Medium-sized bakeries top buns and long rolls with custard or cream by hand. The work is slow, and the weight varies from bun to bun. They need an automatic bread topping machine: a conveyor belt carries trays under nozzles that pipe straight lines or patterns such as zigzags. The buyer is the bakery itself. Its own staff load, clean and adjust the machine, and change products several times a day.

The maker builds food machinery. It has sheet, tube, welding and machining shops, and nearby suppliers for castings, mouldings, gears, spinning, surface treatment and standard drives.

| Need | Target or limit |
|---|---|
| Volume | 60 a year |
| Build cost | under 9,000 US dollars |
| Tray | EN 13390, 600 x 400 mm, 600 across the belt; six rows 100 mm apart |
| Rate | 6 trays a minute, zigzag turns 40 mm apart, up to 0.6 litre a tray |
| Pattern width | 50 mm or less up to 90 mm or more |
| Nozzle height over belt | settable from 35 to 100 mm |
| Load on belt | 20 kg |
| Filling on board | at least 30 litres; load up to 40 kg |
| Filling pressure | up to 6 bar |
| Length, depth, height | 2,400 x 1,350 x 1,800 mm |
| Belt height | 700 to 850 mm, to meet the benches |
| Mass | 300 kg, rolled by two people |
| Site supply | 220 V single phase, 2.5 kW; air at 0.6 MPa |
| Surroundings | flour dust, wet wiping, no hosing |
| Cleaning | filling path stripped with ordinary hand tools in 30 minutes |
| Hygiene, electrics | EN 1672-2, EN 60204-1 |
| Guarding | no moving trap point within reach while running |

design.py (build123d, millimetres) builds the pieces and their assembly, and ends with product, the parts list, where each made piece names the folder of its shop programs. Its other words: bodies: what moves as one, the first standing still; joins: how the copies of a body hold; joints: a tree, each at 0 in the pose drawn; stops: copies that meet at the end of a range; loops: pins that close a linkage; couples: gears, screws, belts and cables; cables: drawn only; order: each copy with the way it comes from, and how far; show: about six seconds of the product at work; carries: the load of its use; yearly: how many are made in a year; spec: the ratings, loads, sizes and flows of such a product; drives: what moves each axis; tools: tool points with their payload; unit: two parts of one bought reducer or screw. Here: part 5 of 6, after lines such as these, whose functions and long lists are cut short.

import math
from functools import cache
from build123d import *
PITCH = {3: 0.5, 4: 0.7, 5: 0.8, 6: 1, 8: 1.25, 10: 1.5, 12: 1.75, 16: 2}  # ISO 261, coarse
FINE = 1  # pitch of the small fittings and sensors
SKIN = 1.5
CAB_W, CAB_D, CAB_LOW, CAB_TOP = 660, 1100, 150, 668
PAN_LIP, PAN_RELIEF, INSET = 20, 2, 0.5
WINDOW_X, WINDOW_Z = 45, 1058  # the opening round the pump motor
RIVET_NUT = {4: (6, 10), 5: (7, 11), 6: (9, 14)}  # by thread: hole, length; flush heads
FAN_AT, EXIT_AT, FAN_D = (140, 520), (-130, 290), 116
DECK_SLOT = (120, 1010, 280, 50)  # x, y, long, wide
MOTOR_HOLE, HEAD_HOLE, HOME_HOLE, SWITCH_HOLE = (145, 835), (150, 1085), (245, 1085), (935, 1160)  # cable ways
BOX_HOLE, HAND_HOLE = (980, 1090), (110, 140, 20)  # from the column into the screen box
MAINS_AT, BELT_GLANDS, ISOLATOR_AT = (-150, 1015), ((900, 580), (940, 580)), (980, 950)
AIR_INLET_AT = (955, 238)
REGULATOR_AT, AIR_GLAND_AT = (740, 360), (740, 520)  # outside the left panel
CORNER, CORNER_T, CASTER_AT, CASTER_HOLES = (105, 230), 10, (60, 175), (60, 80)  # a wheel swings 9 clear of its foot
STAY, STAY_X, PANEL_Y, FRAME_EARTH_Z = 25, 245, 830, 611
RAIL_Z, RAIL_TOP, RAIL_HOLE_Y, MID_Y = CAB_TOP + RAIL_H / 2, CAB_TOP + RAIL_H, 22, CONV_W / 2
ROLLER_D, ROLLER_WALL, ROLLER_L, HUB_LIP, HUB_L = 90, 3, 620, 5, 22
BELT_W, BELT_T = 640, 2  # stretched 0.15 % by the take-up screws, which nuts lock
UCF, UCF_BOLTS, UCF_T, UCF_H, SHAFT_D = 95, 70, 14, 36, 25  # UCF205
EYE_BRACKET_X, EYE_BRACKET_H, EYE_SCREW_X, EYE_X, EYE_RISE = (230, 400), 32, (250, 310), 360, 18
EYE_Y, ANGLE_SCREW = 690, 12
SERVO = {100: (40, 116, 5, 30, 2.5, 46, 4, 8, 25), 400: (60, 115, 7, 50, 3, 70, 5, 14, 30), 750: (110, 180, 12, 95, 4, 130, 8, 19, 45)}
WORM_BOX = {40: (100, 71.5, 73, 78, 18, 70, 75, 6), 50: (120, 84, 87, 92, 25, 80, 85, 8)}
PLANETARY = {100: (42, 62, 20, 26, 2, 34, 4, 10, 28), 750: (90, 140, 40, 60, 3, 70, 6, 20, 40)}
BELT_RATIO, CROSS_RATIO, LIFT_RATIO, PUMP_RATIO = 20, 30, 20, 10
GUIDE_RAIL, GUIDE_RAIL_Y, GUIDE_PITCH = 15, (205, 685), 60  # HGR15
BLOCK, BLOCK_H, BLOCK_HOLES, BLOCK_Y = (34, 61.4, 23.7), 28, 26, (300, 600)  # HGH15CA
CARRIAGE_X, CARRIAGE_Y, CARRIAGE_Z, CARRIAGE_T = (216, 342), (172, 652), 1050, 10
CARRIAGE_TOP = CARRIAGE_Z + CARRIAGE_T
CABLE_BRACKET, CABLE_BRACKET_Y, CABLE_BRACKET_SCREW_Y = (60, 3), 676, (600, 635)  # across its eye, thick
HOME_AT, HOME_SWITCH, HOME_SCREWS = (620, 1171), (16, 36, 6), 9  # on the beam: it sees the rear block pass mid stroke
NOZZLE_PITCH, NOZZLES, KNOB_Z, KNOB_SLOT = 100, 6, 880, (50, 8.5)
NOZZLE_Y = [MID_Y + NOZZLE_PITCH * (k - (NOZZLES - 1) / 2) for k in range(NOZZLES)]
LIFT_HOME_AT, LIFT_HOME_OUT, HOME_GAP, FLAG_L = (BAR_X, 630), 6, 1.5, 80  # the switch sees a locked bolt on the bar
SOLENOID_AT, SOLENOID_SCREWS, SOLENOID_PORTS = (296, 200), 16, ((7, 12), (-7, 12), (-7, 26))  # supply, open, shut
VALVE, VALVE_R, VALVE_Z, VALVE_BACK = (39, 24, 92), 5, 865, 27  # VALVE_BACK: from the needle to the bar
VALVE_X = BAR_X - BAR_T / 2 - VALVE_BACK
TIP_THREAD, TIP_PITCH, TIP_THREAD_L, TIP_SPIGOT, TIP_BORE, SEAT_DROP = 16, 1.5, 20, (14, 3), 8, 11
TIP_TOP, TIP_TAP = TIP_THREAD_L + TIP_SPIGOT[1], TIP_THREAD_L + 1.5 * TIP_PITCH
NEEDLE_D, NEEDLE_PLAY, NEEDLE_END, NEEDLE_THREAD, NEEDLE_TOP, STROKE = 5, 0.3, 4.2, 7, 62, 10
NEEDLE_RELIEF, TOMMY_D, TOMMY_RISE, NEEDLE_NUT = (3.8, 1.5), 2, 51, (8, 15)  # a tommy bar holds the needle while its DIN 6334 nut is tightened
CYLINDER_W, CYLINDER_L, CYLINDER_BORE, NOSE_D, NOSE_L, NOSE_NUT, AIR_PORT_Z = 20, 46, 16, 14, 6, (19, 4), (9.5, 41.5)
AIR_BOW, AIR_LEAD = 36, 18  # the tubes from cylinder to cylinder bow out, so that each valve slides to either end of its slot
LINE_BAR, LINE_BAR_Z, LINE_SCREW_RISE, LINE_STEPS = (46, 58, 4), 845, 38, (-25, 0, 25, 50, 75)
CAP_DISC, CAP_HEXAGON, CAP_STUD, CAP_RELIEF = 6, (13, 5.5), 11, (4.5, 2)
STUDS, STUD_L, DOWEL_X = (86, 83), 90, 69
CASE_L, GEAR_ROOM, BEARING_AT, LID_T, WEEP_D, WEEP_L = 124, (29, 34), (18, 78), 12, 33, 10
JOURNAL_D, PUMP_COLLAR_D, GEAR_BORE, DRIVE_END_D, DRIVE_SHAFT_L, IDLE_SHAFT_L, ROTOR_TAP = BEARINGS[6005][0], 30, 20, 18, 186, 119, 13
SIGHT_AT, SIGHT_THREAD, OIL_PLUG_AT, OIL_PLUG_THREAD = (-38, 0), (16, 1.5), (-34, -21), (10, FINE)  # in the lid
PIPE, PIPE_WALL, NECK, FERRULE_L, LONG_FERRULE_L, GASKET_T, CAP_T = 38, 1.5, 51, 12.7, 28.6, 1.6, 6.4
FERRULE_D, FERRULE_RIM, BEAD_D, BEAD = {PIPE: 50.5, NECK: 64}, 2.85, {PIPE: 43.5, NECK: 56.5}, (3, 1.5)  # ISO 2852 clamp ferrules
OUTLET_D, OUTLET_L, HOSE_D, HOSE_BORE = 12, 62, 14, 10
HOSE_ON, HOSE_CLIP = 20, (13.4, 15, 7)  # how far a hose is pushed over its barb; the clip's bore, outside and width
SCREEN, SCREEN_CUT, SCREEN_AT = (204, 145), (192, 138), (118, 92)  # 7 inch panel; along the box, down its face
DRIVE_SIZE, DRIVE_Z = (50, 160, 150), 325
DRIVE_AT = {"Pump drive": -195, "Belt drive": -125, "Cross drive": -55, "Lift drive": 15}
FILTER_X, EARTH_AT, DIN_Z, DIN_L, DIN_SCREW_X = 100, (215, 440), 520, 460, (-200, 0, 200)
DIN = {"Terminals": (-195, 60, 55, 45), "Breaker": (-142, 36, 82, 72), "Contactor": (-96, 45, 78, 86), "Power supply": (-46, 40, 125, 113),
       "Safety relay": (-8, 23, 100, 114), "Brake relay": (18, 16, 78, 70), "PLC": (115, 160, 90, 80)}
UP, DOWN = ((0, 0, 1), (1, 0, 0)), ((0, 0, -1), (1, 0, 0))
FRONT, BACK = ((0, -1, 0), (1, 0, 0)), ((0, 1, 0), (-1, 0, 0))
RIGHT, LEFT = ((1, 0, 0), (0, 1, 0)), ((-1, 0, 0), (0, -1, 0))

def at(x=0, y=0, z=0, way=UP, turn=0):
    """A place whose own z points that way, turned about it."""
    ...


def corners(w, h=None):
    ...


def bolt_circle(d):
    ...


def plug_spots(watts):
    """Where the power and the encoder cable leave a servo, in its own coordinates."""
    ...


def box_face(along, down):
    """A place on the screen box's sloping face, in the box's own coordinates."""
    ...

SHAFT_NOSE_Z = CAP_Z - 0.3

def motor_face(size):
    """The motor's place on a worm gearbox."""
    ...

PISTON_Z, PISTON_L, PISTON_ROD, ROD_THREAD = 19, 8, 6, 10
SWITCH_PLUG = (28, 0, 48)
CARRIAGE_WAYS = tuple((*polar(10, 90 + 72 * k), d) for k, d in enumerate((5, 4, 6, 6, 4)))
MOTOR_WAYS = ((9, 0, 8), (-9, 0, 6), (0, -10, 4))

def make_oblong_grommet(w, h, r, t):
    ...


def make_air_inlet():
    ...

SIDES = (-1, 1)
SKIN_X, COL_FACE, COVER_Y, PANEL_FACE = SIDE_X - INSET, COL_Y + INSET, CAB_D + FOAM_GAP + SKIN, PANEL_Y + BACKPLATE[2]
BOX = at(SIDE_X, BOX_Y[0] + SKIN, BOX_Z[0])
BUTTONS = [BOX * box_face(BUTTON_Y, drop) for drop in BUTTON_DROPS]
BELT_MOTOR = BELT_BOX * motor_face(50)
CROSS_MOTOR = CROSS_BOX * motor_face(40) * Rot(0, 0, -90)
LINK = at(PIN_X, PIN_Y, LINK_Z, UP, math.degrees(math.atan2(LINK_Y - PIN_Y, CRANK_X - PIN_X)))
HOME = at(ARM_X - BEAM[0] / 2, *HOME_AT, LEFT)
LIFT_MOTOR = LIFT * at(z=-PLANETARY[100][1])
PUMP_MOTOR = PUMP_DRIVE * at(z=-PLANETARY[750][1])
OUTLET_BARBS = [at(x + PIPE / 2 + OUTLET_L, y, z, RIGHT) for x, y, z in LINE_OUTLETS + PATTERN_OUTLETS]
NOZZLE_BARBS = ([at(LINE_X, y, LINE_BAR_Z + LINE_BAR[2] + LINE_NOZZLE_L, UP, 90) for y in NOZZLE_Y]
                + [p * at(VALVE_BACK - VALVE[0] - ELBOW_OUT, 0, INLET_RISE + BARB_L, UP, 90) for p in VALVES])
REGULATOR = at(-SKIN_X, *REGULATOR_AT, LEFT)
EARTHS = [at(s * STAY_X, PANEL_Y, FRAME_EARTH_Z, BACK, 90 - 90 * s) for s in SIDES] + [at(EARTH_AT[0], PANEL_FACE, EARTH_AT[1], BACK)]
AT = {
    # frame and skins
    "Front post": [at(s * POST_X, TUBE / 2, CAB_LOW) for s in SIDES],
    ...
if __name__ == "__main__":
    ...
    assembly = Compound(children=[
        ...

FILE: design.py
        *[place * make_oblong_grommet(*HAND_HOLE, 2 * SKIN + INSET) for place in AT["Box grommet"]],  # Box grommet
        *[place * make_oblong_grommet(*DECK_SLOT[2:], DECK_SLOT[3] / 2, SKIN) for place in AT["Deck grommet"]],  # Deck grommet
        *[place * make_air_inlet() for place in AT["Air inlet"]],  # Air inlet
    ])


# ================================================================ the product
STEEL, STEEL_316, STEEL_420 = [(f"stainless steel {grade}", "stainless steel") for grade in (304, 316, 420)]
ALUMINIUM, GALVANISED = ("aluminium 6061-T6", "aluminium"), ("galvanised steel DX51D", "zinc steel")
GEAR_STEEL, SHAFT_STEEL = ("case-hardening steel 16MnCr5", "blackened steel"), ("hardened shaft steel", "chrome")
ACETAL, POLYETHYLENE, ACRYLIC = ("acetal (POM)", "white plastic"), ("HDPE", "white plastic"), ("acrylic", "clear")
BLACK, RED, CAST = "black plastic", "#c0202a plastic", "#85878a paint"
MOTORS = {100: "AC servo motor 100 W 220 V, 0.32 N m, 3000 rpm, 17-bit encoder, spring-applied 24 V brake",
          400: "AC servo motor 400 W 220 V, 1.27 N m, 3000 rpm, 17-bit encoder",
          750: "AC servo motor 750 W 220 V, 2.39 N m, 3000 rpm, 17-bit encoder"}
WORM_BOXES = {40: f"worm gearbox NMRV040, {CROSS_RATIO}:1", 50: f"worm gearbox NMRV050, {BELT_RATIO}:1"}
REDUCERS = {100: f"planetary reducer 42, {LIFT_RATIO}:1", 750: f"planetary reducer 90, {PUMP_RATIO}:1"}
CASTER, FLANGE_BEARING = "swivel castor 100 mm, polyurethane wheel, 200 kg", "flange bearing unit UCF205, sealed"
LINEAR_GUIDE = "linear guide HGR15 x 480 with two HGH15CA blocks"
AIR_CYLINDER, PUMP_RING = "pin air cylinder 16 x 15, double acting, rod 6", "O-ring 103 x 2.5 FKM, food grade"
SOLENOID, FOAM_STRIP = "solenoid valve 5/2 with spring return, 24 V 3 W", "self-adhesive EPDM foam strip 15 x 5, closed-cell"
BALL_VALVE = "three-piece ball valve 38 with weld ends, 316"
HMI = "touch screen 7 inch 24 V 10 W, with clamp brackets"
TRI_CLAMP = {size: f"hinged tri-clamp {FERRULE_D[size]} with wing nut" for size in (PIPE, NECK)}
PUSH_BUTTON, STOP_BUTTON = "push button 22 mm with clamp nut", "emergency stop button 22 mm, two contacts, twist release, with clamp nut"


def made(folder, stuff, **more):
    return {"folder": folder, "material": stuff[0], "finish": stuff[1], **more}


def bought(name, grams, finish="stainless steel", **more):
    return {"bought": name, "grams": grams, "finish": finish, **more}


def standard(name):
    return {"bought": name, "finish": "stainless steel"}


def spot(place, x=0, y=0, z=0):
    return [round(v, 3) for v in (place * Pos(x, y, z)).position]


def axis(place):
    return [round(b - a, 3) for a, b in zip(spot(place), spot(place, z=1))]


def thread(d, place, length, male=False, pitch=None):
    return {"male": male, "d": d, "pitch": pitch or PITCH[d], "from": spot(place), "to": spot(place, z=-length)}


def worm_case_threads(size):
    t, pcd, screw = WORM_BOX[size][2], *WORM_BOX[size][6:]
    return ([thread(screw, at(x, y, s * t / 2, way), 14) for x, y in bolt_circle(pcd) for s, way in ((1, UP), (-1, DOWN))]
            + [thread(SERVO[400][6], motor_face(size) * at(x, y, 0, DOWN), 11) for x, y in bolt_circle(SERVO[400][5])])


def planetary_threads(watts):
    length, pcd, screw, motor_pcd, motor_screw = PLANETARY[watts][1], *PLANETARY[watts][5:7], *SERVO[watts][5:7]
    return ([thread(screw, at(x, y), 2.5 * screw) for x, y in bolt_circle(pcd)]
            + [thread(motor_screw, at(x, y, -length, DOWN), 2.5 * motor_screw) for x, y in bolt_circle(motor_pcd)])


def copies(*items):
    """Names of copies: "Pin" gives all of them, "Pin-1,3" those two."""
    names = []
    for item in items:
        name, _, numbers = (item, "", "") if item in AT else item.rpartition("-")
        names += [f"{name}-{k}" for k in (numbers.split(",") if numbers else range(1, len(AT[name]) + 1))]
    return names


def numbered(name, low, high):
    return [f"{name}-" + ",".join(map(str, range(low, high + 1)))]


def joined(how, one, *others):
    return [[a, b, how] for a in copies(one) for b in copies(*others)]


def paired(how, first, second):
    return [[a, b, how] for a, b in zip(copies(first), copies(second))]


def hinge(name, on, place, **more):
    return {"name": name, "type": "hinge", "on": on, "moves": name, "at": spot(place), "axis": axis(place), **more}


def slide(name, on, moves, place, way, travel, **more):
    return {"name": name, "type": "slide", "on": on, "moves": moves, "at": spot(place), "axis": way, "range": travel, **more}


# ---------------------------------------------------------------- order of assembly
PX, MX, PY, MY, PZ, MZ = [1, 0, 0], [-1, 0, 0], [0, 1, 0], [0, -1, 0], [0, 0, 1], [0, 0, -1]


def put(way, travel, *items):
    return [{"put": [n for i in items for n in ([i] if i[0] == "@" else copies(i))], "from": way, "travel": travel}]


def first(*items):
    return [{"put": copies(*items)}]


def fit(travel, *items, sense=1):
    """Each copy comes in along its own axis, as a screw does; those that share a way share a step."""
    steps = []
    for item in items:
        ways = {}
        for name in copies(item):
            piece, _, number = name.rpartition("-")
            ways.setdefault(tuple(sense * v + 0 for v in axis(AT[piece][int(number) - 1])), []).append(name)
        steps += [{"put": names, "from": list(way), "travel": travel} for way, names in ways.items()]
    return steps


def group(name, *steps):
    return [{"group": name, "steps": [s for some in steps for s in some]}]


def closed(name, k, travel=35, tight=False):
    """A tri-clamp's halves close on the ferrules; where room is tight, the jaw goes on from the side and is turned under."""
    place = AT[name][k - 1]
    jaw = put(axis(place * at(way=LEFT if tight else FRONT)), travel, f"{name} jaw-{k}")
    if tight:
        jaw[0]["turn"] = {"at": spot(place), "axis": axis(place), "angle": -90}
    return jaw + put(axis(place * at(way=BACK)), travel, f"{name}-{k}")


def hosed(low, high):
    # The hoses go on last, each with its two clips; here their ends are listed with their barbs
    return fit(HOSE_ON + 2, *numbered("Hose end", low, high), *numbered("Hose clip", low, high))


def bearing(name, k):
    return f"{name} outer-{k}", f"{name} inner-{k}"


FRAME_STEPS = [
    first("Cross rail-1"), put(MX, 60, "Front post-1"), put(PX, 60, "Front post-2"), put(MY, 60, "Cross rail-2"), put(PY, 60, "Side rail"),
    put(PY, 60, "Rear post"), put(PY, 60, "Cross rail-3,4"), put(MZ, 60, "Floor pan"), put(PZ, 480, "Panel stay"), put(MY, 30, "Front panel"),
    put(MX, 30, "Left panel"), put(PX, 30, "Right panel"), put(MZ, 30, "Corner plate"), put(PZ, 600, "Deck"), put(PZ, 60, "Column post"),
    put(MY, 60, "Cross rail-5"), put(PY, 60, "Cross rail-6"), put(PZ, 180, "Motor bay"), put(PZ, 50, "Roof rail"), put(PZ, 50, "Roof tie"), put(MY, 30, "Column front"),
    put(MX, 30, "Column left"), put(PX, 30, "Column right"), put(MY, 620, "Pump shelf"), put(MY, 30, "Shelf plate"), put(MY, 30, "Gearbox shelf"), put(MY, 30, "Arm beam"),
    put(PZ, 30, "Roof"), put(PZ, 30, "Rail lug"),
    group("screen box", first("Box shell"), put(MX, 30, "Box back"), put(MY, 30, "Box end"), put(PY, 30, "Box frame")), put(PX, 30, "@screen box"),
    fit(18, *numbered("Rivet nut", 1, 18), "Large rivet nut-20", *numbered("Small rivet nut", 14, 19), sense=-1),
    put(MZ, 30, "Caster plate", "Caster fork", "Caster wheel"),
    [{"put": copies(f"Caster bolt-{k},{k + 4},{k + 8},{k + 12}"), "path": [[0, 0, -13], [u, v, 0]]} for k, (u, v) in enumerate(corners(*CASTER_HOLES), 1)],
    *[group(f"foot {k}", first(f"Foot-{k}", f"Foot pad-{k}"), put(PZ, 60, f"Foot nut-{k}")) + put(MZ, 50, f"@foot {k}") for k in range(1, 5)]]
HEAD_STEPS = [
    fit(12, "Box grommet", "Deck grommet"), put(MX, 20, "Cross home switch"), fit(15, "Home switch screw"),
    group("crank", first("Crank shaft"), fit(10, "Gearbox key", "Hub key-3"), put(PZ, 30, "Crank")),
    group("cross drive", first("Cross gearbox", "Cross worm", "Cross worm wheel"), put(MX, 40, "Cross motor", "Cross motor rotor"), fit(20, "Servo screw-5,6,7,8"),
          put(PZ, 90, "@crank"), fit(10, "End washer"), fit(20, "End screw")),
    [{"put": ["@cross drive"], "path": [[0, 0, 20], [300, 0, 0]]}], fit(20, "Gearbox screw"),
    put(MZ, 40, "Guide rail", "Guide block"), fit(20, "Guide rail screw-1,3,4,5,6,8"),
    [{**put(MZ, 20, "Guide rail screw-2,7")[0], "aside": {"Guide block-1": [0, GUIDE_PITCH, 0], "Guide block-2": [0, -GUIDE_PITCH, 0]}}], put(MZ, 20, "Riser"), fit(75, "Block screw"),
    group("lift drive", first("Lift reducer", "Lift reducer sun", "Lift reducer carrier"), put(PY, 40, "Lift motor", "Lift motor rotor"), fit(15, "Lift motor screw"),
          put(MY, 30, "Lift bracket"), fit(20, "Lift reducer screw"), put(MY, 25, "Pinion"), fit(10, "Pinion screw")),
    group("carriage", first("Carriage plate"), put(PZ, 80, "Ball bushing"), fit(20, "Bushing screw"), put(PZ, 25, "Rack bush"), put(PZ, 140, "Rack"), put(PX, 110, "@lift drive"),
          fit(25, "Bracket screw"), put(PZ, 110, "Pinion guard"), fit(12, "Pinion guard screw"), put(PZ, 20, "Solenoid valve", "Solenoid coil"), fit(45, "Solenoid screw"), fit(45, "Lift home switch"),
          put(MX, 20, "Cable bracket"), fit(15, "Cable bracket screw", "Five-way gland-2")),
    [{"put": ["@carriage"], "path": [[0, 0, -110], [300, 0, 0]]}], fit(25, "Riser screw"),
    group("flag", first("Home flag"), put(MZ, 15, "Flag nut")),
    group("nozzle bar", first("Nozzle bar"), fit(20, "Rod stud"), put(PZ, 20, "@flag")), put(PX, 150, "@nozzle bar"), fit(85, "Rack bolt"),
    put(PX, 120, "Stop collar"), put(PZ, 300, "Lift rod"), fit(10, "Buffer"), fit(20, "Buffer screw"),
    *[group(f"needle {k}", first(f"Cylinder-{k}", f"Piston-{k}"), put(MZ, 15, f"Needle nut-{k}"), put(MZ, 15, f"Needle-{k}")) for k in range(1, NOZZLES + 1)],
    *[group(f"valve {k}", first(f"Valve body-{k}"), put(MZ, 50, f"Needle seal-{k}"), put(PZ, 110, f"@needle {k}"),
            put(MZ, 45, f"Tip ring-{k}"), put(MZ, 40, f"Tip-{k}"), fit(10, f"Hose elbow-{k}", f"Air tee-{k - 1},{k + NOZZLES - 2}" if k > 1 else "Air elbow"),
            hosed(3 * NOZZLES + k, 3 * NOZZLES + k)) + put(MX, 60, f"@valve {k}") for k in range(1, NOZZLES + 1)],
    fit(35, "Valve knob"),
    group("link", first("Link"), put(MZ, 15, *bearing("Link bearing", "1,2")), put(MZ, 15, "Crank pin"), put(PZ, 15, "Carriage pin")),
    [{"put": ["@link"], "turn": {"at": spot(LINK), "axis": PZ, "angle": 60}, "path": [[0, 0, 10], [120, 0, 0]]}],
    fit(40, "Crank knob"), fit(10, "Pin washer"), fit(70, "Pin screw"), put(PX, 20, "Apron"), fit(12, "Apron screw"),
    group("arm cover", first("Arm hood"), put(MX, 20, "Arm cheek"), put(PX, 20, "Window cheek"), put(MZ, 100, "Arm pane")), put(PZ, 120, "@arm cover"), fit(12, "Hood screw")]
CONVEYOR_STEPS = [
    group("drive roller", first("Roller tube-1"), fit(30, "Drive hub", sense=-1), put(PY, 720, "Roller shaft")),
    group("idler roller", first("Roller tube-2"), fit(30, "Idler hub", sense=-1), put(PY, 760, "Idler axle"),
          put(MY, 70, *bearing("Idler bearing", 1)), put(PY, 70, *bearing("Idler bearing", 2)), fit(50, "Circlip-3,4")),
    group("return roller", first("Return tube"), fit(30, "Return bush", sense=-1)),
    *[group(f"tracker {k}", first(f"Tracking rod-{k}"), put(PX, 140, f"Tracking nut-{2 * k}"), put(MX, 30, f"Tracking nut-{2 * k - 1}"),
            put(PX, 30, f"Axle collar-{k}")) for k in (1, 2)],
    *[group(f"take-up {k}", first(f"Take-up screw-{k}"), put(PX, 70, f"Take-up nut-{k}")) for k in (1, 2)],
    *[group(f"leg {k}", first(f"Leg-{k}"), put(PZ, 20, f"Leg head-{k}"), put(MZ, 20, f"Leg base-{k}"),
            group(f"foot {k + 4}", first(f"Foot-{k + 4}", f"Foot pad-{k + 4}"), put(PZ, 60, f"Foot nut-{k + 4}")), put(MZ, 50, f"@foot {k + 4}")) for k in range(1, 5)],
    group("conveyor", first("Front rail"), put(PY, 50, "Cross member"), put(PY, 50, "Rear rail"), put(PZ, 30, "Slider bed"), put(MZ, 30, "Return plate"),
          put(MY, 30, "Rod lug-1"), put(PY, 30, "Rod lug-2"), put(MZ, 50, "Scraper holder", "Nip guard"), put(PZ, 30, "Line post"), put(PZ, 20, "Post cap"),
          fit(18, *numbered("Large rivet nut", 1, 19), *numbered("Large rivet nut", 21, 32), sense=-1), put(MZ, 60, "Scraper blade"), fit(5, "Blade washer"), fit(15, "Blade screw"),
          group("drive end", [{"put": ["@drive roller"]}], put(MY, 60, "Drive plate-1"), put(PY, 170, "Drive plate-2")), put(MX, 260, "@drive end"),
          group("idler end", [{"put": ["@idler roller"]}], put(MY, 40, "Idler plate-1"), put(PY, 40, "Idler plate-2")), put(PX, 220, "@idler end"),
          fit(15, "Rail bolt"), put(MY, 50, "Flange housing-1", "Bearing insert-1"), put(PY, 160, "Flange housing-2", "Bearing insert-2"),
          fit(10, "Flange washer"), fit(30, "Flange bolt"), fit(10, "Insert screw"), fit(30, "Take-up frame"), fit(30, "Frame screw"),
          [{"put": [f"@take-up {k}"], "path": [[-85, 0, 0], [0, 60 * s, 0]]} for k, s in zip((1, 2), SIDES)],
          # The belt is threaded open and hot-spliced on the machine, and a new one likewise.
          [{"put": ["Belt-1"], "in_place": "threaded"}], put(MZ, 70, "@return roller"), put(MY, 750, "Return axle"), put(MY, 30, "@tracker 1"), put(PY, 30, "@tracker 2"), fit(15, "Collar screw"),
          fit(10, "Roller key"),
          group("belt drive", first("Belt gearbox", "Belt worm", "Belt worm wheel"), put(MZ, 40, "Belt motor", "Belt motor rotor"), fit(20, "Servo screw-1,2,3,4"),
                put(MY, 20, "Torque arm"), fit(20, "Torque screw"), fit(20, "Torque bush", sense=-1), put(MY, 20, "Torque spacer")),
          put(PY, 110, "@belt drive"), fit(10, "Torque washer"), fit(85, "Torque bolt"),
          group("hanger", first("Tray cradle-1"), put(PY, 20, "Tray runner"), put(PY, 20, "Tray cradle-2"), put(PZ, 20, "Cradle foot")), put(MZ, 60, "@hanger"), *[put(MZ, 60, f"@leg {k}") for k in range(1, 5)], fit(20, "Hanger bolt"),
          fit(10, "Guide packing"), put(PZ, 20, "Tray guide", "Eye bracket"), fit(15, "Guide screw"), fit(50, "Photocell")),
    [{"put": ["@conveyor"], "path": [[0, 0, 5], [0, -1000, 0]]}], fit(20, "Lug bolt"),
    group("tray", first("Crumb tray"), put(MY, 20, "Tray end-1"), put(PY, 20, "Tray end-2"), put(MZ, 20, "Bung")), put(MY, 730, "@tray"),
    group("fixed row", first("Line bar"), put(PZ, 20, "Line nozzle"), put(MZ, 30, "Tip ring-7,8,9,10,11,12"), put(MZ, 30, "Tip-7,8,9,10,11,12"),
          hosed(13, 18)), put(MY, 760, "@fixed row"), fit(15, "Line screw")]
PUMP_STEPS = [
    group("pump drive", first("Pump reducer", "Pump reducer sun", "Pump reducer carrier"), put(PY, 60, "Pump motor", "Pump motor rotor"), fit(30, "Pump motor screw"),
          put(MY, 50, "Pedestal"), fit(30, "Pump reducer screw")),
    *[group(f"pump shaft {k}", first(shaft), put(MY, 90, *bearing("Pump bearing", k)), put(PY, 120, *bearing("Pump bearing", k + 2)), fit(10, f"Hub key-{k}"))
      for k, shaft in ((1, "Drive shaft"), (2, "Idle shaft"))],
    *[group(f"rotor cap {k}", first(f"Rotor cap-{k}"), put(MY, 15, f"Hub ring-{k + 2}")) for k in (1, 2)],
    group("pump body", first("Pump body"), put(PZ, 20, "Neck ferrule"), put(MZ, 20, "Ferrule-2"), put(PY, 15, "Cream seal")),
    group("lid", first("Gear lid"), put(MY, 10, "Lid seal", "Oil seal"), fit(15, "Sight glass", "Oil plug")),
    group("pump", first("Gear case"), put(PY, 120, "Front oil seal"), put(PY, 180, "@pump shaft 1"), put(PY, 180, "@pump shaft 2"), put(PY, 110, "Bearing retainer"), fit(15, "Retainer screw"),
          put(PY, 110, "Timing gear-1"), put(PY, 50, "Timing gear-2"), put(PY, 80, "Circlip-1,2"), put(PY, 70, "@lid"), fit(30, "Lid screw"), fit(10, "Coupling key"),
          fit(15, "Filler cap", "Pump dowel-1,2", "Pump stud"), put(MY, 90, "@pump body"), put(MY, 50, "Hub ring-1,2"), put(MY, 45, "Rotor shim"),
          [{"put": copies("Rotor key"), "path": [[4, 0, 0], [0, -45, 0]]}], put(MY, 50, "Rotor-1"), put(MY, 50, "Rotor-2"),
          put(MY, 30, "@rotor cap 1"), put(MY, 30, "@rotor cap 2"), group("cover", first("Pump cover"), put(PY, 10, "Cover seal")), put(MY, 30, "@cover"), fit(15, "Dome nut")),
    group("pump set", first("Pump foot"), fit(15, "Pump dowel-3,4,5,6"), put(PZ, 20, "@pump"), fit(100, "Foot bolt"), put(PY, 40, "Coupling"),
          put(PY, 40, "@pump drive"), fit(35, "Pedestal screw"), put(PZ, 110, "Coupling guard"), fit(12, "Guard screw")),
    put(MY, 520, "@pump set"), fit(25, "Shelf bolt"),
    group("pattern pipe", first("Tee-1"), put(PZ, 20, "Ferrule-1"), put(PY, 20, "Elbow-1"), put(PX, 20, "Spool-3"), put(PX, 20, "Tee-3"), fit(20, "Pattern manifold"),
          put(MY, 20, "Ferrule-7"), put(PY, 20, "Ferrule-8"), put(MY, 20, "Spool-1"), put(MY, 20, "Line valve", "Valve ball"), put(MY, 20, "Ferrule-3"),
          fit(10, "Throttle-7,8,9,10,11,12"), put(MZ, 10, "Manifold lug"), hosed(7, 12), put(PZ, 10, "Gasket-1")),
    [{"put": ["@pattern pipe"], "path": [[0, 0, -8], [0, -100, 0], [-6, 0, 0], [0, -680, 0]]}], closed("Clamp", 1), fit(20, "Manifold knob"),
    fit(10, "Gasket-5,6", "Blind cap-3", "Pressure switch"), closed("Clamp", 5), closed("Clamp", 6, 35, True)[:1],
    [{"put": ["Clamp-6"], "path": [[0, 0, 35], [100, 0, 0]]}],
    group("line pipe", first("Tee-2"), fit(20, "Line manifold"), put(MY, 20, "Ferrule-5"), put(PY, 20, "Ferrule-6"), put(PZ, 20, "Elbow-2"), put(PY, 20, "Spool-2"),
          put(PY, 20, "Ferrule-4"), fit(10, "Throttle-1,2,3,4,5,6"), hosed(1, 6),
          put(PY, 10, "Gasket-2"), fit(10, "Gasket-3,4", "Blind cap-1,2"), closed("Clamp", 3), closed("Clamp", 4)),
    [{"put": ["@line pipe"], "path": [[0, -4, 0], [0, 0, -40], [-200, 0, 0]]}], closed("Clamp", 2, 60, True),
    group("hopper", first("Hopper"), put(MZ, 20, "Hopper ferrule")), put(PZ, 10, "Neck gasket"), put(PZ, 40, "@hopper"), closed("Neck clamp", 1, 260), put(PZ, 40, "Hopper lid")]
PANEL_STEPS = [
    group("panel", first("Backplate"), fit(15, *numbered("Small rivet nut", 1, 13), "Rivet nut-19", sense=-1), put(PY, 20, "DIN rail", "Mains filter", *DRIVE_AT),
          fit(12, *numbered("Unit screw", 1, 13)), *[put(PX, DIN_L, name) for name in DIN]),  # these units clip on from the front
    put(PY, 300, "@panel"), fit(15, "Backplate screw"), fit(5, "Earth lug", "Earth washer"), fit(12, "Earth screw"), fit(60, "Isolator"),
    fit(20, "Gland", "Small gland", "Five-way gland-1", "Three-way gland", "Air inlet", "Air regulator"), fit(12, "Unit screw-14,15"),
    *[put(axis(BUTTONS[0]), 50, *unit) for unit in (("Screen", "Screen glass"), ("Button", "Button cap"), ("Stop button", "Stop head"))],
    *[group(cover.lower(), first(cover), put(MY, 10, foam)) + put(PY, 20, f"@{cover.lower()}")
      for cover, foam in (("Box lid", "Box foam"), ("Rear cover", "Rear foam"), ("Column cover", "Column foam"))],
    fit(15, "Box screw", "Cover screw"), fit(45, "Fan", "Exit filter")]


# ---------------------------------------------------------------- hoses, cables and air tubes
def cable(d, finish, *points):
    """A run through corner points, rounded at each; a point is (x, y, z) on the frame, (x, y, z, body) or (x, y, z, body, radius)."""
    spots, bodies = [Vector(*p[:3]) for p in points], [p[3] if len(p) > 3 else "frame" for p in points]
    radii = [p[4] if len(p) > 4 else 3.3 * d for p in points]
    ways = [(b - a).normalized() for a, b in zip(spots, spots[1:])]
    stations = [(bodies[0], spots[0], ways[0])]
    for body, p, r, a, b in zip(bodies[1:], spots[1:], radii[1:], ways, ways[1:]):
        leg = max(r * math.tan(math.radians(a.get_angle(b)) / 2), d)
        stations += [(body, p - a * leg, a), (body, p + b * leg, b)]
    stations.append((bodies[-1], spots[-1], ways[-1]))
    return curve(d, finish, *stations)


def curve(d, finish, *stations):
    return {"d": d, "finish": finish, "through": [[body, [round(v, 1) for v in p], [round(v, 3) for v in way]] for body, p, way in stations]}


def hose(outlet, body, barb, crest):
    """From a throttle's barb over a crest and down onto a nozzle's barb."""
    start, end = outlet.position, barb.position
    flat = Vector(end.X - start.X, end.Y - start.Y, 0)
    top = Vector(start.X, start.Y, crest) + flat - flat.normalized() * min(0.3 * flat.length + 10, 90)
    return curve(HOSE_D, "clear", ("frame", start, PX), ("frame", top, flat.normalized()), (body, end, MZ))


def drive_plug(name, k):
    """k: 0 motor, 1 encoder, 2 control, 3 mains."""
    return DRIVE_AT[name], PANEL_FACE + DRIVE_SIZE[2], DRIVE_Z + (-55, -18, 18, 55)[k]


def terminal(name, side=1, shift=0):
    x, _, h, depth = DIN[name]
    return x + shift, PANEL_FACE + 0.7 * depth, DIN_Z + side * (h / 2 - 7)


def riser(start, x, y=1020):
    """From a plug on the backplate up through the deck's slot."""
    return [start, (start[0], y, start[2]), (x, y, max(start[2] + 70, 480)), (x, y, CAB_TOP + 70)]


def jumper(d, finish, a, b, y=1005):
    return cable(d, finish, a, (a[0], y, a[2]), (b[0], y, b[2]), b)


def on(body, *points):
    return [(*p, body) for p in points]


def to_carriage(k, x):
    """Way k of the column's gland, the slack loop that takes up the stroke, and the carriage's gland."""
    u, v, _ = CARRIAGE_WAYS[k]
    hx, y, z = HEAD_HOLE[0] + u, CABLE_BRACKET_Y + u, HEAD_HOLE[1] + v
    return [(hx, 1020, z), (hx, 800 - u, z, "frame", 26 + u), (50 + u, 800 - u, z, "frame", 35 - u), (50 + u, y, z, "carriage", 35 - u), (x, y, z, "carriage")]


def through_panel(k, x):
    """A point on way k of the gland beside the air regulator."""
    u, v, _ = MOTOR_WAYS[k]
    return x, AIR_GLAND_AT[0] - u, AIR_GLAND_AT[1] + v


def needle_tubes(k):
    """From a port of the solenoid valve along the carriage, through a loop for the lift, and from cylinder to cylinder; k: 0 open, 1 shut."""
    (x, y, z), lane, low, tee_z = SOLENOID_OUTS[k + 1], 225 - 5 * k, CARRIAGE_TOP + 3, VALVE_Z + VALVE[2] + AIR_PORT_Z[k]
    feed = [*on("carriage", (x, y, z), (x, 240, z), (lane, 240, z), (lane, 320, low), (lane, 666, low), (lane, 666, 1030), (150 - 8 * k, 685, 1045)),
            *on("nozzle bar", (150 - 8 * k, 685, tee_z), (TEE_X, 648, tee_z), (TEE_X, NOZZLE_Y[-1] + 13, tee_z))]
    bow = lambda a, b: [(0, a), (0, a + AIR_LEAD), (AIR_BOW, a + AIR_LEAD), (AIR_BOW, b - AIR_LEAD), (0, b - AIR_LEAD), (0, b)]
    links = [on("nozzle bar", *[(TEE_X - out, along, tee_z) for out, along in bow(a + 13, b - 13)]) for a, b in zip(NOZZLE_Y, NOZZLE_Y[1:])]
    return [cable(4, "black plastic", *run) for run in (feed, *links)]


def plugs(motor, watts):
    return [spot(motor, *p) for p in plug_spots(watts)]


POWER, SIGNAL, WIRES, EARTH, AIR = "orange rubber", "black rubber", "blue rubber", "green rubber", "blue plastic"
PUMP_PLUGS, BELT_PLUGS, CROSS_PLUGS, LIFT_PLUGS = plugs(PUMP_MOTOR, 750), plugs(BELT_MOTOR, 400), plugs(CROSS_MOTOR, 400), plugs(LIFT_MOTOR, 100)

TEE_X, SOLENOID_OUTS = VALVE_X + CYLINDER_W / 2 + 7, [(SOLENOID_AT[0] + x, SOLENOID_AT[1] + 21, CARRIAGE_TOP + z) for x, z in SOLENOID_PORTS]
SUPPLY_Z, SWITCH_OUT = SOLENOID_OUTS[0][2], spot(AT["Pressure switch"][0], *SWITCH_PLUG)
ISOLATOR_BACK, FILTER_FACE = (55 - SKIN_X, *ISOLATOR_AT), PANEL_FACE + 45
CRESTS = (1045, 1020, 990, 980, 980, 980, 1140, 1125, 1115, 1110, 1110, 1060)
HOSES = list(map(hose, OUTLET_BARBS, ["frame"] * NOZZLES + ["nozzle bar"] * NOZZLES, NOZZLE_BARBS, CRESTS))
MOTOR_CABLES = [
    *[cable(d, finish, *riser(drive_plug("Pump drive", k), x), (x, 1020, 900), (WINDOW_X + 50, p[1], 1020), (WINDOW_X + 50, p[1], p[2]), p)
      for k, d, finish, x, p in zip((0, 1), (9, 6), (SIGNAL, SIGNAL), (35, 52), PUMP_PLUGS)],
    *[cable(d, finish, p, (p[0] + 90, *p[1:]), (-450, y, z), (-270 - 15 * k, y, z), (-270 - 15 * k, 1035, z), (DRIVE_AT["Belt drive"], 1035, drive_plug("Belt drive", k)[2]), drive_plug("Belt drive", k))
      for k, d, finish, p, (y, z) in zip((0, 1), (8, 6), (POWER, SIGNAL), BELT_PLUGS, BELT_GLANDS)],
    *[cable(d, finish, *riser(drive_plug("Cross drive", k), x), (x, 1020, MOTOR_HOLE[1]), (MOTOR_HOLE[0] + u, 920, MOTOR_HOLE[1]), (MOTOR_HOLE[0] + u, p[1], MOTOR_HOLE[1]), p)
      for k, d, finish, x, u, p in zip((0, 1), (8, 6), (POWER, SIGNAL), (105, 90), [way[0] for way in MOTOR_WAYS], CROSS_PLUGS)],
    *[cable(d, finish, *riser(drive_plug("Lift drive", k), x), *to_carriage(way, lane), *on("carriage", (lane, *p[1:]), p))
      for k, way, d, finish, x, lane, p in zip((0, 1), (3, 0), (6, 5), (SIGNAL, SIGNAL), (160, 148), (337, 331), LIFT_PLUGS)]]
SIGNAL_CABLES = [
    cable(4, SIGNAL, *riser(terminal("PLC", -1, 20), 172), *to_carriage(4, 326),
          *on("carriage", (326, 600, CARRIAGE_TOP + 6), (326, 250, CARRIAGE_TOP + 6), (326, SOLENOID_AT[1] + 12, CARRIAGE_TOP + 22))),
    cable(4, SIGNAL, *riser(terminal("PLC", -1, -55), 128), *to_carriage(1, 238),
          *on("carriage", (238, CABLE_BRACKET_Y + CARRIAGE_WAYS[1][0], 1125), (*LIFT_HOME_AT, 1125), (*LIFT_HOME_AT, CARRIAGE_Z + 40))),
    cable(4, SIGNAL, *riser(terminal("PLC", -1, 44), 205), (205, 1000, 1000), (HOME_HOLE[0], 930, HOME_HOLE[1]), (HOME_HOLE[0], 805, HOME_HOLE[1]), (276, 790, HOME_HOLE[1]),
          (276, 790, HOME_AT[1] - 5), spot(HOME, -HOME_SWITCH[0] / 2, -5, HOME_SWITCH[2] / 2)),
    cable(6, "grey rubber", *riser(drive_plug("Pump drive", 2), 70), (70, 1020, 900), (115, 1000, 1020), (115, *SWITCH_HOLE), (-5, *SWITCH_HOLE), (-5, 860, SWITCH_HOLE[1]),
          (10, 780, 1120), (SWITCH_OUT[0] + 26, *SWITCH_OUT[1:]), SWITCH_OUT),
    cable(4, "grey rubber", spot(REGULATOR, 0, 21, 70), spot(REGULATOR, 0, 21, 100), through_panel(2, -SKIN_X - 100), through_panel(2, 305), (305, 960, 510),
          (terminal("PLC", -1, 55)[0], 960, terminal("PLC", -1)[2]), terminal("PLC", -1, 55)),
    cable(4, SIGNAL, *riser(terminal("PLC", -1, 33), 193), (193, 1020, 800), (MOTOR_HOLE[0], 900, MOTOR_HOLE[1] - 10), (MOTOR_HOLE[0], 800, MOTOR_HOLE[1] - 10),
          (230, 760, RAIL_TOP + EYE_RISE), (EYE_X, 760, RAIL_TOP + EYE_RISE), (EYE_X, EYE_Y + 45, RAIL_TOP + EYE_RISE)),
    cable(6, SIGNAL, *riser(terminal("PLC", -1, 66), 240), (240, 1020, 1000), (240, BOX_HOLE[0] - 6, BOX_HOLE[1] + 6), (355, BOX_HOLE[0] - 6, BOX_HOLE[1] + 6), spot(BOX * box_face(*SCREEN_AT), z=-34)),
    *[cable(4, "grey rubber", *riser(terminal(unit, -1, shift), 212 + 5 * k), (212 + 5 * k, 1020, 1000), (212 + 5 * k, BOX_HOLE[0] + 8, BOX_HOLE[1] + 7 - 5 * k), (345, BOX_HOLE[0] + 8, BOX_HOLE[1] + 7 - 5 * k),
            spot(p, z=-62), spot(p, z=-44)) for k, (p, unit, shift) in enumerate(zip(BUTTONS + AT["Stop button"], ["PLC"] * 2 + ["Safety relay"] * 2, (-22, -11, 0, 0)))]]
SUPPLY_CABLES = [
    cable(11, SIGNAL, (MAINS_AT[0], 1160, 60), (*MAINS_AT, 60), (*MAINS_AT, 300), (0, 1003, 560), (0, 1003, 760), (-220, ISOLATOR_AT[0], 850), (-220, *ISOLATOR_AT), ISOLATOR_BACK),
    cable(8, SIGNAL, terminal("Breaker"), (DIN["Breaker"][0], 1015, terminal("Breaker")[2]), (12, 1015, 600), (12, 1015, 790), (-240, 1000, 870), (-240, ISOLATOR_AT[0], ISOLATOR_AT[1] + 4),
          (ISOLATOR_BACK[0], ISOLATOR_AT[0], ISOLATOR_AT[1] + 4)),
    cable(4, EARTH, (*MAINS_AT, 240), (-250, 1010, 260), (-250, 900, FRAME_EARTH_Z - 20), spot(EARTHS[0], 16, 0, 35), spot(EARTHS[0], 16, 0, 1)),
    cable(4, EARTH, spot(EARTHS[1], 16, 0, 1), spot(EARTHS[1], 16, 0, 40), spot(EARTHS[2], 16, 0, 40), spot(EARTHS[2], 16, 0, 1)),
    jumper(6, SIGNAL, terminal("Breaker", -1, 6), (FILTER_X, FILTER_FACE, DRIVE_Z + 50)), jumper(6, SIGNAL, (FILTER_X, FILTER_FACE, DRIVE_Z - 50), terminal("Contactor"), 1040),
    *[jumper(6, SIGNAL, terminal("Contactor", -1, 8 * k - 12), drive_plug(name, 3), 1010) for k, name in enumerate(DRIVE_AT)],
    *[jumper(5, "grey rubber", terminal("PLC", -1, -66), drive_plug(name, 2), 1045 + 6 * k) for k, name in enumerate(DRIVE_AT)],
    *[jumper(3, WIRES, terminal("Safety relay", -1), drive_plug(name, 2), 995 + 4 * k) for k, name in enumerate(DRIVE_AT)],
    jumper(5, SIGNAL, terminal("Breaker", -1, -6), terminal("Power supply", -1), 970), jumper(4, WIRES, terminal("Power supply"), terminal("Terminals", 1, 11), 965),
    jumper(4, WIRES, terminal("Terminals"), terminal("PLC", 1, -55), 972), jumper(4, WIRES, terminal("Terminals", 1, -11), terminal("Safety relay"), 978),
    jumper(3, WIRES, terminal("Safety relay"), terminal("Contactor", 1, 11), 960), jumper(3, WIRES, terminal("Safety relay", -1), terminal("Brake relay"), 965),
    jumper(3, WIRES, drive_plug("Lift drive", 2), terminal("Brake relay", -1), 1012), jumper(3, WIRES, terminal("Brake relay", -1), drive_plug("Lift drive", 0), 1000),
    jumper(4, WIRES, terminal("Safety relay"), terminal("PLC", 1, -44), 950),
    cable(4, "grey rubber", terminal("Terminals", 1, -22), (DIN["Terminals"][0] - 22, 985, terminal("Terminals")[2]), (FAN_AT[0], 1035, FAN_AT[1] + 55), (FAN_AT[0], COVER_Y - 40, FAN_AT[1] + 55))]
AIR_TUBES = [
    cable(8, AIR, (SKIN_X - 16, *AIR_INLET_AT), (285, *AIR_INLET_AT), (285, through_panel(0, 0)[1], AIR_INLET_AT[1]), through_panel(0, 285), through_panel(0, -390),
          (-390, 660, AIR_GLAND_AT[1]), spot(REGULATOR, 80, 21, 27), spot(REGULATOR, 22, 21, 27)),
    cable(6, AIR, spot(REGULATOR, -22, 21, 27), spot(REGULATOR, -70, 21, 27), (-385, 810, AIR_GLAND_AT[1]), through_panel(1, -385), through_panel(1, 295),
          (295, 1010, AIR_GLAND_AT[1]), (138, 1010, 600), (138, 1020, CAB_TOP + 70), *to_carriage(2, 246),
          *on("carriage", (233, 600, SUPPLY_Z + 5), (233, 255, SUPPLY_Z), (SOLENOID_OUTS[0][0], 255, SUPPLY_Z), SOLENOID_OUTS[0])),
    *needle_tubes(0), *needle_tubes(1)]

NEEDLES, WHEELS = range(1, NOZZLES + 1), range(1, 5)


def needles(lift):
    return {f"needle {k}": lift for k in NEEDLES}


REVERSED, TRIP_BAR = at(way=DOWN), 6


def belt_turn(mm):
    return round(math.degrees(mm / (ROLLER_D / 2 + BELT_T)))


product = {
    "name": "Automatic bread topping machine",
    "yearly": 60,
    "pieces": {
        "Front post": made("front_post", STEEL),
        "Rear post": made("rear_post", STEEL),
        "Column post": made("column_post", STEEL),
        "Side rail": made("side_rail", STEEL),
        "Cross rail": made("cross_rail", STEEL),
        "Roof rail": made("roof_rail", STEEL),
        "Roof tie": made("roof_tie", STEEL),
        "Panel stay": made("panel_stay", STEEL),
        "Corner plate": made("corner_plate", STEEL),
        "Rail lug": made("rail_lug", STEEL),
        "Front panel": made("front_panel", STEEL),
        "Left panel": made("left_panel", STEEL),
        "Right panel": made("right_panel", STEEL),
        "Floor pan": made("floor_pan", STEEL),
        "Deck": made("deck", STEEL),
        "Column front": made("column_front", STEEL),
        "Column right": made("column_right", STEEL),
        "Column left": made("column_left", STEEL),
        "Motor bay": made("motor_bay", STEEL),
        "Roof": made("roof", STEEL),
        "Rear cover": made("rear_cover", STEEL),
        "Column cover": made("column_cover", STEEL),
        "Rear foam": bought(FOAM_STRIP, 24, BLACK, material="foam"),
        "Column foam": bought(FOAM_STRIP, 31, BLACK, material="foam"),
        "Rivet nut": bought("knurled rivet nut M5, flush head", 1.6, threads=[thread(5, at(way=DOWN), RIVET_NUT[5][1])]),
        "Large rivet nut": bought("knurled rivet nut M6, flush head", 3.5, threads=[thread(6, at(way=DOWN), RIVET_NUT[6][1])]),
        "Cover screw": standard("ISO7380 M5x12"),
        "Pump shelf": made("pump_shelf", STEEL),
        "Gearbox shelf": made("gearbox_shelf", STEEL),
        "Shelf plate": made("shelf_plate", STEEL),
        "Foot": bought("levelling foot M16 x 110 with rubber pad", 520, threads=[thread(16, at(z=CAB_LOW + 30), 110, True)]),
        "Foot pad": bought("levelling foot M16 x 110 with rubber pad", 90, "#9a6a55 plastic", material="rubber NBR"),
        "Foot nut": standard("ISO4032 M16"),
        "Caster plate": bought(CASTER, 300),
        "Caster fork": bought(CASTER, 500),
        "Caster wheel": bought(CASTER, 400, "#b9ad6e plastic"),
        "Caster bolt": standard("ISO4017 M8x12"),
        "Arm beam": made("arm_beam", STEEL),
        "Arm cheek": made("arm_cheek", STEEL),
        "Window cheek": made("window_cheek", STEEL),
        "Arm hood": made("arm_hood", STEEL),
        "Arm pane": made("arm_pane", ACRYLIC),
        "Hood screw": standard("ISO7380 M5x8"),
        "Box shell": made("box_shell", STEEL),
        "Box end": made("box_end", STEEL),
        "Box frame": made("box_frame", STEEL),
        "Box lid": made("box_lid", STEEL),
        "Box foam": bought(FOAM_STRIP, 7, BLACK, material="foam"),
        "Box screw": standard("ISO7380 M4x12"),
        "Box back": made("box_back", STEEL),
        "Screen": bought(HMI, 700, BLACK),
        "Screen glass": bought(HMI, 90, "#77757c plastic"),
        "Button": bought(PUSH_BUTTON, 45, "chrome"),
        "Button cap": bought(PUSH_BUTTON, 5, "#2c3430 plastic"),
        "Stop button": bought(STOP_BUTTON, 60, "#c9a23a plastic"),
        "Stop head": bought(STOP_BUTTON, 15, RED),
        "Front rail": made("front_rail", STEEL),
        "Rear rail": made("rear_rail", STEEL),
        "Cross member": made("cross_member", STEEL),
        "Slider bed": made("slider_bed", STEEL),
        "Lug bolt": standard("ISO4017 M6x16"),
        "Drive plate": made("drive_plate", STEEL),
        "Idler plate": made("idler_plate", STEEL),
        "Rail bolt": standard("ISO7380 M10x12"),
        "Roller tube": made("roller_tube", STEEL),
        "Drive hub": made("drive_hub", STEEL),
        "Idler hub": made("idler_hub", STEEL),
        "Roller shaft": made("roller_shaft", STEEL),
        "Roller key": bought("parallel key DIN 6885 A 8 x 7 x 50", 21),
        "Flange housing": bought(FLANGE_BEARING, 600, "#6d6d70 paint"),
        "Bearing insert": bought(FLANGE_BEARING, 200, threads=[thread(6, at(18, 0, UCF_H - 4.5, RIGHT), 5.5)]),
        "Insert screw": standard("ISO4026 M6x6"),
        "Flange washer": standard("ISO7089 M10"),
        "Flange bolt": standard("ISO4017 M10x25"),
        "Idler axle": made("idler_axle", STEEL),
        "Idler bearing outer": standard("BEARING 6204"),
        "Idler bearing inner": standard("BEARING 6204"),
        "Take-up frame": made("takeup_frame", STEEL),
        "Frame screw": standard("ISO10642 M5x25"),
        "Take-up screw": bought("socket cap screw M8 x 80, threaded to the head", 36, threads=[thread(8, at(), 80, True)]),
        "Take-up nut": standard("ISO4032 M8"),
        "Belt": bought("polyurethane conveyor belt 640 x 2, food grade, with two K6 guide strips, hot-spliced", 5400, "#4a86d2 plastic", material="TPU"),
        "Belt gearbox": bought(WORM_BOXES[50], 2300, CAST, threads=worm_case_threads(50)),
        "Belt worm": bought(WORM_BOXES[50], 383),
        "Belt worm wheel": bought(WORM_BOXES[50], 766, "bronze"),
        "Belt motor": bought(MOTORS[400], 1100, BLACK),
        "Belt motor rotor": bought(MOTORS[400], 275),
        "Torque arm": made("torque_arm", STEEL),
        "Torque screw": standard("ISO7380 M8x16"),
        "Torque spacer": made("torque_spacer", STEEL),
        "Torque bush": bought("flanged rubber bush 14 x 22 x 30, 70 Shore A", 3.5, BLACK, material="rubber NBR"),
        "Torque washer": bought("large washer ISO 7093 M10", 12),
        "Torque bolt": standard("ISO4762 M10x80"),
        "Guide packing": bought("thick washer DIN 7349 M6", 4.6),
        "Tray guide": made("tray_guide", STEEL),
        "Eye bracket": made("eye_bracket", STEEL),
        "Guide screw": standard("ISO7380 M6x12"),
        "Photocell": bought("diffuse photoelectric sensor M12, 24 V PNP, with clamp nuts", 30, BLACK),
        "Return plate": made("return_plate", STEEL),
        "Rod lug": made("rod_lug", STEEL),
        "Return tube": made("return_tube", STEEL),
        "Return bush": made("return_bush", ACETAL),
        "Return axle": made("return_axle", STEEL),
        "Axle collar": made("axle_collar", STEEL),
        "Collar screw": standard("ISO4026 M8x10"),
        "Tracking rod": standard("ROD M8x150"),
        "Tracking nut": standard("ISO4032 M8"),
        "Scraper holder": made("scraper_holder", STEEL),
        "Nip guard": made("nip_guard", STEEL),
        "Scraper blade": made("scraper_blade", POLYETHYLENE),
        "Blade washer": bought("large washer ISO 7093 M5", 1.2),
        "Blade screw": standard("ISO7380 M5x12"),
        "Tray cradle": made("tray_cradle", STEEL),
        "Cradle foot": made("cradle_foot", STEEL),
        "Tray runner": made("tray_runner", STEEL),
        "Hanger bolt": standard("ISO4017 M6x16"),
        "Leg": made("leg", STEEL),
        "Leg head": made("leg_head", STEEL),
        "Leg base": made("leg_base", STEEL),
        "Crumb tray": made("crumb_tray", STEEL),
        "Tray end": made("tray_end", STEEL),
        "Bung": bought("silicone drain bung 12", 4, "grey rubber", material="silicone"),
        "Line post": made("line_post", STEEL),
        "Post cap": made("post_cap", STEEL),
        "Line bar": made("line_bar", STEEL),
        "Line screw": standard("ISO4762 M6x12"),
        "Line nozzle": made("line_nozzle", STEEL_316, threads=[thread(TIP_THREAD, at(way=DOWN), TIP_TAP - LINE_BAR[2], pitch=TIP_PITCH)]),
        "Cross gearbox": bought(WORM_BOXES[40], 1500, CAST, threads=worm_case_threads(40)),
        "Cross worm": bought(WORM_BOXES[40], 250),
        "Cross worm wheel": bought(WORM_BOXES[40], 500, "bronze"),
        "Cross motor": bought(MOTORS[400], 1100, BLACK),
        "Cross motor rotor": bought(MOTORS[400], 275),
        "Servo screw": standard("ISO4762 M5x16"),
        "Gearbox screw": standard("ISO4762 M6x16"),
        "Crank shaft": made("crank_shaft", STEEL),
        "Gearbox key": bought("parallel key DIN 6885 A 6 x 6 x 40", 11),
        "End washer": bought("large washer ISO 7094 M8", 13),
        "End screw": standard("ISO4762 M8x16"),
        "Crank": made("crank", STEEL),
        "Crank pin": made("crank_pin", STEEL),
        "Crank knob": bought("star knob M8 x 35, with a locking patch", 47, BLACK, threads=[thread(8, at(), 35, True)]),
        "Link": made("link", STEEL),
        "Link bearing outer": standard("BEARING 6001"),
        "Link bearing inner": standard("BEARING 6001"),
        "Carriage pin": made("carriage_pin", STEEL),
        "Pin washer": standard("ISO7089 M8"),
        "Pin screw": standard("ISO4762 M8x65"),
        "Guide rail": bought(LINEAR_GUIDE, 700),
        "Guide block": bought(LINEAR_GUIDE, 180, threads=[thread(4, at(x, y, BLOCK_H), 6) for x, y in corners(BLOCK_HOLES)]),
        "Guide rail screw": standard("ISO4762 M4x16"),
        "Riser": made("riser", ALUMINIUM),
        "Block screw": standard("ISO4762 M4x12"),
        "Carriage plate": made("carriage_plate", ALUMINIUM),
        "Riser screw": standard("ISO4762 M6x20"),
        "Apron": made("apron", STEEL),
        "Apron screw": standard("ISO7380 M4x8"),
        "Cross home switch": bought("flat inductive switch, 5 mm range, 24 V PNP", 15, BLACK),
        "Home switch screw": standard("ISO7380 M3x10"),
        "Cable bracket": made("cable_bracket", STEEL),
        "Cable bracket screw": standard("ISO7380 M4x12"),
        "Solenoid valve": bought(SOLENOID, 70, "aluminium"),
        "Solenoid coil": bought(SOLENOID, 55, BLACK),
        "Solenoid screw": standard("ISO4762 M4x40"),
        "Lift bracket": made("lift_bracket", ALUMINIUM),
        "Bracket screw": standard("ISO4762 M4x20"),
        "Lift reducer": bought(REDUCERS[100], 300, CAST, threads=planetary_threads(100)),
        "Lift reducer sun": bought(REDUCERS[100], 37),
        "Lift reducer carrier": bought(REDUCERS[100], 100),
        "Lift motor": bought(MOTORS[100], 600, BLACK),
        "Lift motor rotor": bought(MOTORS[100], 150),
        "Lift reducer screw": standard("ISO4762 M4x16"),
        "Lift motor screw": standard("ISO4762 M4x12"),
        "Pinion": made("pinion", STEEL_420),
        "Pinion screw": standard("ISO4026 M4x6"),
        "Pinion guard": made("pinion_guard", STEEL),
        "Pinion guard screw": standard("ISO7380 M4x8"),
        "Rack": made("rack", STEEL),
        "Rack bush": made("rack_bush", ACETAL),
        "Rack bolt": standard("ISO4762 M8x80"),
        "Ball bushing": bought("flanged linear ball bushing LMK16LUU, long type, two ball cages", 170),
        "Bushing screw": standard("ISO4762 M4x16"),
        "Lift rod": made("lift_rod", SHAFT_STEEL),
        "Rod stud": standard("ISO4026 M8x25"),
        "Stop collar": bought("slim clamp collar 16 x 26 x 10", 24),
        "Buffer": bought("urethane-faced steel stop washer 8 x 22 x 4", 8, BLACK),
        "Buffer screw": standard("ISO7380 M8x16"),
        "Lift home switch": bought("inductive switch M8 x 1, 4 mm range, 24 V PNP", 15, threads=[thread(8, at(), 40, True, FINE)]),
        "Home flag": standard("ISO4017 M8x80"),
        "Flag nut": standard("ISO4032 M8"),
        "Nozzle bar": made("nozzle_bar", STEEL),
        "Valve body": made("valve_body", STEEL_316, threads=[thread(TIP_THREAD, at(way=DOWN), TIP_TAP, pitch=TIP_PITCH)]),
        "Valve knob": bought("star knob M6 x 28", 20, BLACK, threads=[thread(6, at(), 28, True)]),
        "Tip": made("tip", STEEL_316, threads=[thread(TIP_THREAD, at(z=TIP_THREAD_L), TIP_THREAD_L - 2.5, True, TIP_PITCH)]),
        "Tip ring": bought("O-ring 10 x 2.5 FKM, food grade", 0.3, BLACK, material="rubber FKM"),
        "Needle": made("needle", STEEL_316, threads=[thread(NEEDLE_D, at(z=NEEDLE_TOP), NEEDLE_THREAD, True)]),
        "Needle nut": bought("coupling nut DIN 6334 M5", 4.5, threads=[thread(NEEDLE_D, at(way=DOWN), NEEDLE_NUT[1])]),
        "Needle seal": bought("lip seal 5 x 10 x 5 FKM, food grade", 1, BLACK, material="rubber FKM"),
        "Cylinder": bought(AIR_CYLINDER, 45, "aluminium", threads=[thread(NOSE_D, at(), NOSE_L, True, FINE), *[thread(5, at(CYLINDER_W / 2, 0, z, RIGHT), 4.5) for z in AIR_PORT_Z]]),
        "Piston": bought(AIR_CYLINDER, 18, threads=[thread(NEEDLE_D, at(z=NEEDLE_TOP - VALVE[2] + ROD_THREAD), ROD_THREAD, True)]),
        "Air elbow": bought("push-in swivel elbow M5, tube 4, with sealing ring", 5, BLACK, threads=[thread(5, at(), 4, True)]),
        "Air tee": bought("push-in swivel tee M5, tube 4, with sealing ring", 7, BLACK, threads=[thread(5, at(), 4, True)]),
        "Hose elbow": bought("hose elbow M10 x 1 taper with PTFE sealant, barb 10, 316", 30, threads=[thread(10, at(), 6, True, FINE)]),
        "Pump body": made("pump_body", STEEL_316),
        "Pump cover": made("pump_cover", STEEL_316),
        "Cover seal": bought(PUMP_RING, 2, BLACK, material="rubber FKM"),
        "Pump stud": standard("ROD M8x90"),
        "Dome nut": standard("DIN1587 M8"),
        "Pump dowel": standard("ISO2338 6x20"),
        "Rotor shim": bought("shim ring DIN 988 16 x 22 x 0.5", 0.7),
        "Rotor": made("rotor", STEEL_316),
        "Rotor key": bought("parallel key DIN 6885 A 5 x 5 x 20", 4),
        "Rotor cap": made("rotor_cap", STEEL_316, threads=[thread(6, at(z=-CAP_RELIEF[1]), CAP_STUD - CAP_RELIEF[1], True)]),
        "Hub ring": bought("O-ring 20 x 2 FKM, food grade", 0.4, BLACK, material="rubber FKM"),
        "Drive shaft": made("drive_shaft", STEEL_316, threads=[thread(6, at(z=SHAFT_NOSE_Z), ROTOR_TAP)]),
        "Idle shaft": made("idle_shaft", STEEL_316, threads=[thread(6, at(z=SHAFT_NOSE_Z), ROTOR_TAP)]),
        "Cream seal": bought("pressure shaft seal 24 x 35 x 7 FKM, food grade, 10 bar", 7, BLACK, material="rubber FKM"),
        "Front oil seal": bought("shaft seal 24 x 40 x 7 NBR", 10, BLACK, material="rubber NBR"),
        "Pump bearing outer": standard("BEARING 6005"),
        "Pump bearing inner": standard("BEARING 6005"),
        "Timing gear": made("timing_gear", GEAR_STEEL),
        "Hub key": bought("parallel key DIN 6885 A 6 x 6 x 14", 4),
        "Circlip": bought("retaining ring (circlip) DIN 471 20 x 1.2, stainless", 2, material="stainless spring steel 301"),
        "Gear case": made("gear_case", ALUMINIUM, threads=[thread(8, at(x, y, CASE_L), 16) for x, y in corners(*STUDS)]),
        "Bearing retainer": made("bearing_retainer", STEEL),
        "Retainer screw": standard("ISO7380 M5x10"),
        "Gear lid": made("gear_lid", ALUMINIUM),
        "Lid seal": bought(PUMP_RING, 2, BLACK, material="rubber FKM"),
        "Oil seal": bought("shaft seal 18 x 30 x 7 NBR", 6, BLACK, material="rubber NBR"),
        "Sight glass": bought("oil sight glass M16 x 1.5, with sealing ring", 12, "aluminium", threads=[thread(SIGHT_THREAD[0], at(), 10, True, SIGHT_THREAD[1])]),
        "Oil plug": bought("drain plug DIN 908 M10 x 1, with sealing ring", 7, threads=[thread(OIL_PLUG_THREAD[0], at(), 8, True, OIL_PLUG_THREAD[1])]),
        "Lid screw": standard("ISO4762 M6x25"),
        "Filler cap": bought("vented oil filler cap M12", 10, "#e0553f plastic", threads=[thread(12, at(), 12, True)]),
        "Pump foot": made("pump_foot", ALUMINIUM),
        "Foot bolt": standard("ISO4762 M10x80"),
        "Shelf bolt": standard("ISO4762 M8x20"),
        "Coupling": bought("jaw coupling D55 L70, clamp hubs with keyways 20 / 18, 60 N m", 380, "aluminium"),
        "Coupling key": bought("parallel key DIN 6885 A 6 x 6 x 22", 6),
        "Pedestal": made("pedestal", ALUMINIUM),
        "Pedestal screw": standard("ISO4762 M8x30"),
        "Pump reducer": bought(REDUCERS[750], 2700, BLACK, threads=planetary_threads(750)),
        "Pump reducer sun": bought(REDUCERS[750], 337),
        "Pump reducer carrier": bought(REDUCERS[750], 900),
        "Pump motor": bought(MOTORS[750], 4000, BLACK),
        "Pump motor rotor": bought(MOTORS[750], 1000),
        "Pump reducer screw": standard("ISO4762 M6x25"),
        "Pump motor screw": standard("ISO4762 M8x25"),
        "Coupling guard": made("coupling_guard", STEEL),
        "Guard screw": standard("ISO7380 M5x8"),
        "Hopper": made("hopper", STEEL),
        "Hopper lid": made("hopper_lid", STEEL),
        "Neck ferrule": bought("weld ferrule ISO 2852 51, 316", 60, material="stainless steel 316"),
        "Hopper ferrule": bought("long weld ferrule ISO 2852 51, 316", 90, material="stainless steel 316"),
        "Neck gasket": bought("clamp gasket 51, silicone", 4, "white rubber", material="silicone"),
        "Neck clamp": bought(TRI_CLAMP[NECK], 150),
        "Neck clamp jaw": bought(TRI_CLAMP[NECK], 110),
        "Ferrule": bought("weld ferrule ISO 2852 38, 316", 40, material="stainless steel 316"),
        "Gasket": bought("clamp gasket 38, silicone", 3, "white rubber", material="silicone"),
        "Blind cap": bought("blind cap ISO 2852 38, 316", 80),
        "Pressure switch": bought("flush-diaphragm pressure switch on ISO 2852 38, set to 6 bar, 24 V, two break contacts, 316", 300),
        "Clamp": bought(TRI_CLAMP[PIPE], 130),
        "Clamp jaw": bought(TRI_CLAMP[PIPE], 90),
        "Tee": bought("sanitary short-outlet weld tee 38, 316", 110, material="stainless steel 316"),
        "Elbow": bought("sanitary weld elbow 38, 90 degrees, 316", 85, material="stainless steel 316"),
        "Spool": made("spool", STEEL_316),
        "Line valve": bought(BALL_VALVE, 900, material="stainless steel 316"),
        "Valve ball": bought(BALL_VALVE, 300, "#2b2f6b paint"),
        "Line manifold": made("line_manifold", STEEL_316),
        "Pattern manifold": made("pattern_manifold", STEEL_316),
        "Throttle": bought("mini throttle valve with weld stub 12, barb 10, 316", 60, material="stainless steel 316"),
        "Hose end": bought("clear braided polyurethane food hose 10 x 14, 12 bar", 2, "clear", material="TPU"),
        "Hose clip": bought("worm-drive hose clip 10 to 16, 7 wide", 6),
        "Manifold lug": made("manifold_lug", STEEL_316),
        "Manifold knob": bought("star knob M6 x 16", 18, BLACK, threads=[thread(6, at(), 16, True)]),
        "Backplate": made("backplate", GALVANISED),
        "Backplate screw": standard("ISO7380 M5x10"),
        "Pump drive": bought("servo drive 220 V 750 W, 4.2 A, 12.6 A peak, with safe torque off", 1300, "dark grey plastic"),
        "Belt drive": bought("servo drive 220 V 400 W, 2.8 A, 8.4 A peak, with safe torque off", 900, "dark grey plastic"),
        "Cross drive": bought("servo drive 220 V 400 W, 2.8 A, 8.4 A peak, with safe torque off", 900, "dark grey plastic"),
        "Lift drive": bought("servo drive 220 V 100 W, 1.1 A, 3.3 A peak, with safe torque off", 800, "dark grey plastic"),
        "Mains filter": bought("mains noise filter 250 V 20 A", 500),
        "Air regulator": bought("air filter regulator G1/4 with gauge and pressure switch", 380, "grey plastic"),
        "Small rivet nut": bought("knurled rivet nut M4, flush head", 1, threads=[thread(4, at(way=DOWN), RIVET_NUT[4][1])]),
        "Unit screw": standard("ISO7380 M4x8"),
        "DIN rail": bought("DIN rail 35 x 7.5 x 460", 160, "zinc steel"),
        "Terminals": bought("terminal blocks 2.5 mm2, ten ways, two with 2 A fuses for 24 V, clip-on", 120, "grey plastic"),
        "Breaker": bought("circuit breaker with 30 mA residual-current trip (RCBO, type F), 2-pole C16, clip-on", 220, "white plastic"),
        "Contactor": bought("contactor 18 A, coil 24 V, clip-on", 380, "dark grey plastic"),
        "Power supply": bought("power supply 220 V to 24 V 5 A, clip-on", 600, "light grey plastic"),
        "Safety relay": bought("two-channel safety relay 24 V, clip-on", 200, "yellow plastic"),
        "Brake relay": bought("brake relay 24 V 6 A with diode, clip-on", 60, "blue plastic"),
        "PLC": bought("motion PLC 24 V, four pulse axes, 16 inputs, 16 outputs, clip-on", 550, "light grey plastic"),
        "Earth lug": bought("ring terminal M5, earth", 2, "brass"),
        "Earth washer": bought("toothed lock washer DIN 6798 M5", 0.25),
        "Earth screw": standard("ISO7380 M5x8"),
        "Isolator": bought("main switch 2-pole 25 A, with clamp nut", 160, RED),
        "Fan": bought("filter fan 120 mm 24 V 5 W, IP54, clip-in", 350, "light grey plastic"),
        "Exit filter": bought("exit filter 120 mm, IP54, clip-in", 130, "light grey plastic"),
        "Gland": bought("cable gland M20 with clamp nut and a seal to suit its cable", 12, BLACK),
        "Small gland": bought("cable gland M12 with clamp nut, for cables of 3 to 6.5 mm", 4, BLACK),
        "Five-way gland": bought("cable gland M40 with split five-way seal and clamp nut", 50, BLACK),
        "Three-way gland": bought("cable gland M40 with split three-way seal and clamp nut", 50, BLACK),
        "Box grommet": bought("rubber grommet strip for 3.5 sheet, 470 long", 20, BLACK, material="rubber EPDM"),
        "Deck grommet": bought("rubber grommet strip for 1.5 sheet, 620 long", 22, BLACK, material="rubber EPDM"),
        "Air inlet": bought("bulkhead air inlet valve G1/4 with clamp nut, tube 8", 150, "#77736f paint"),
    },
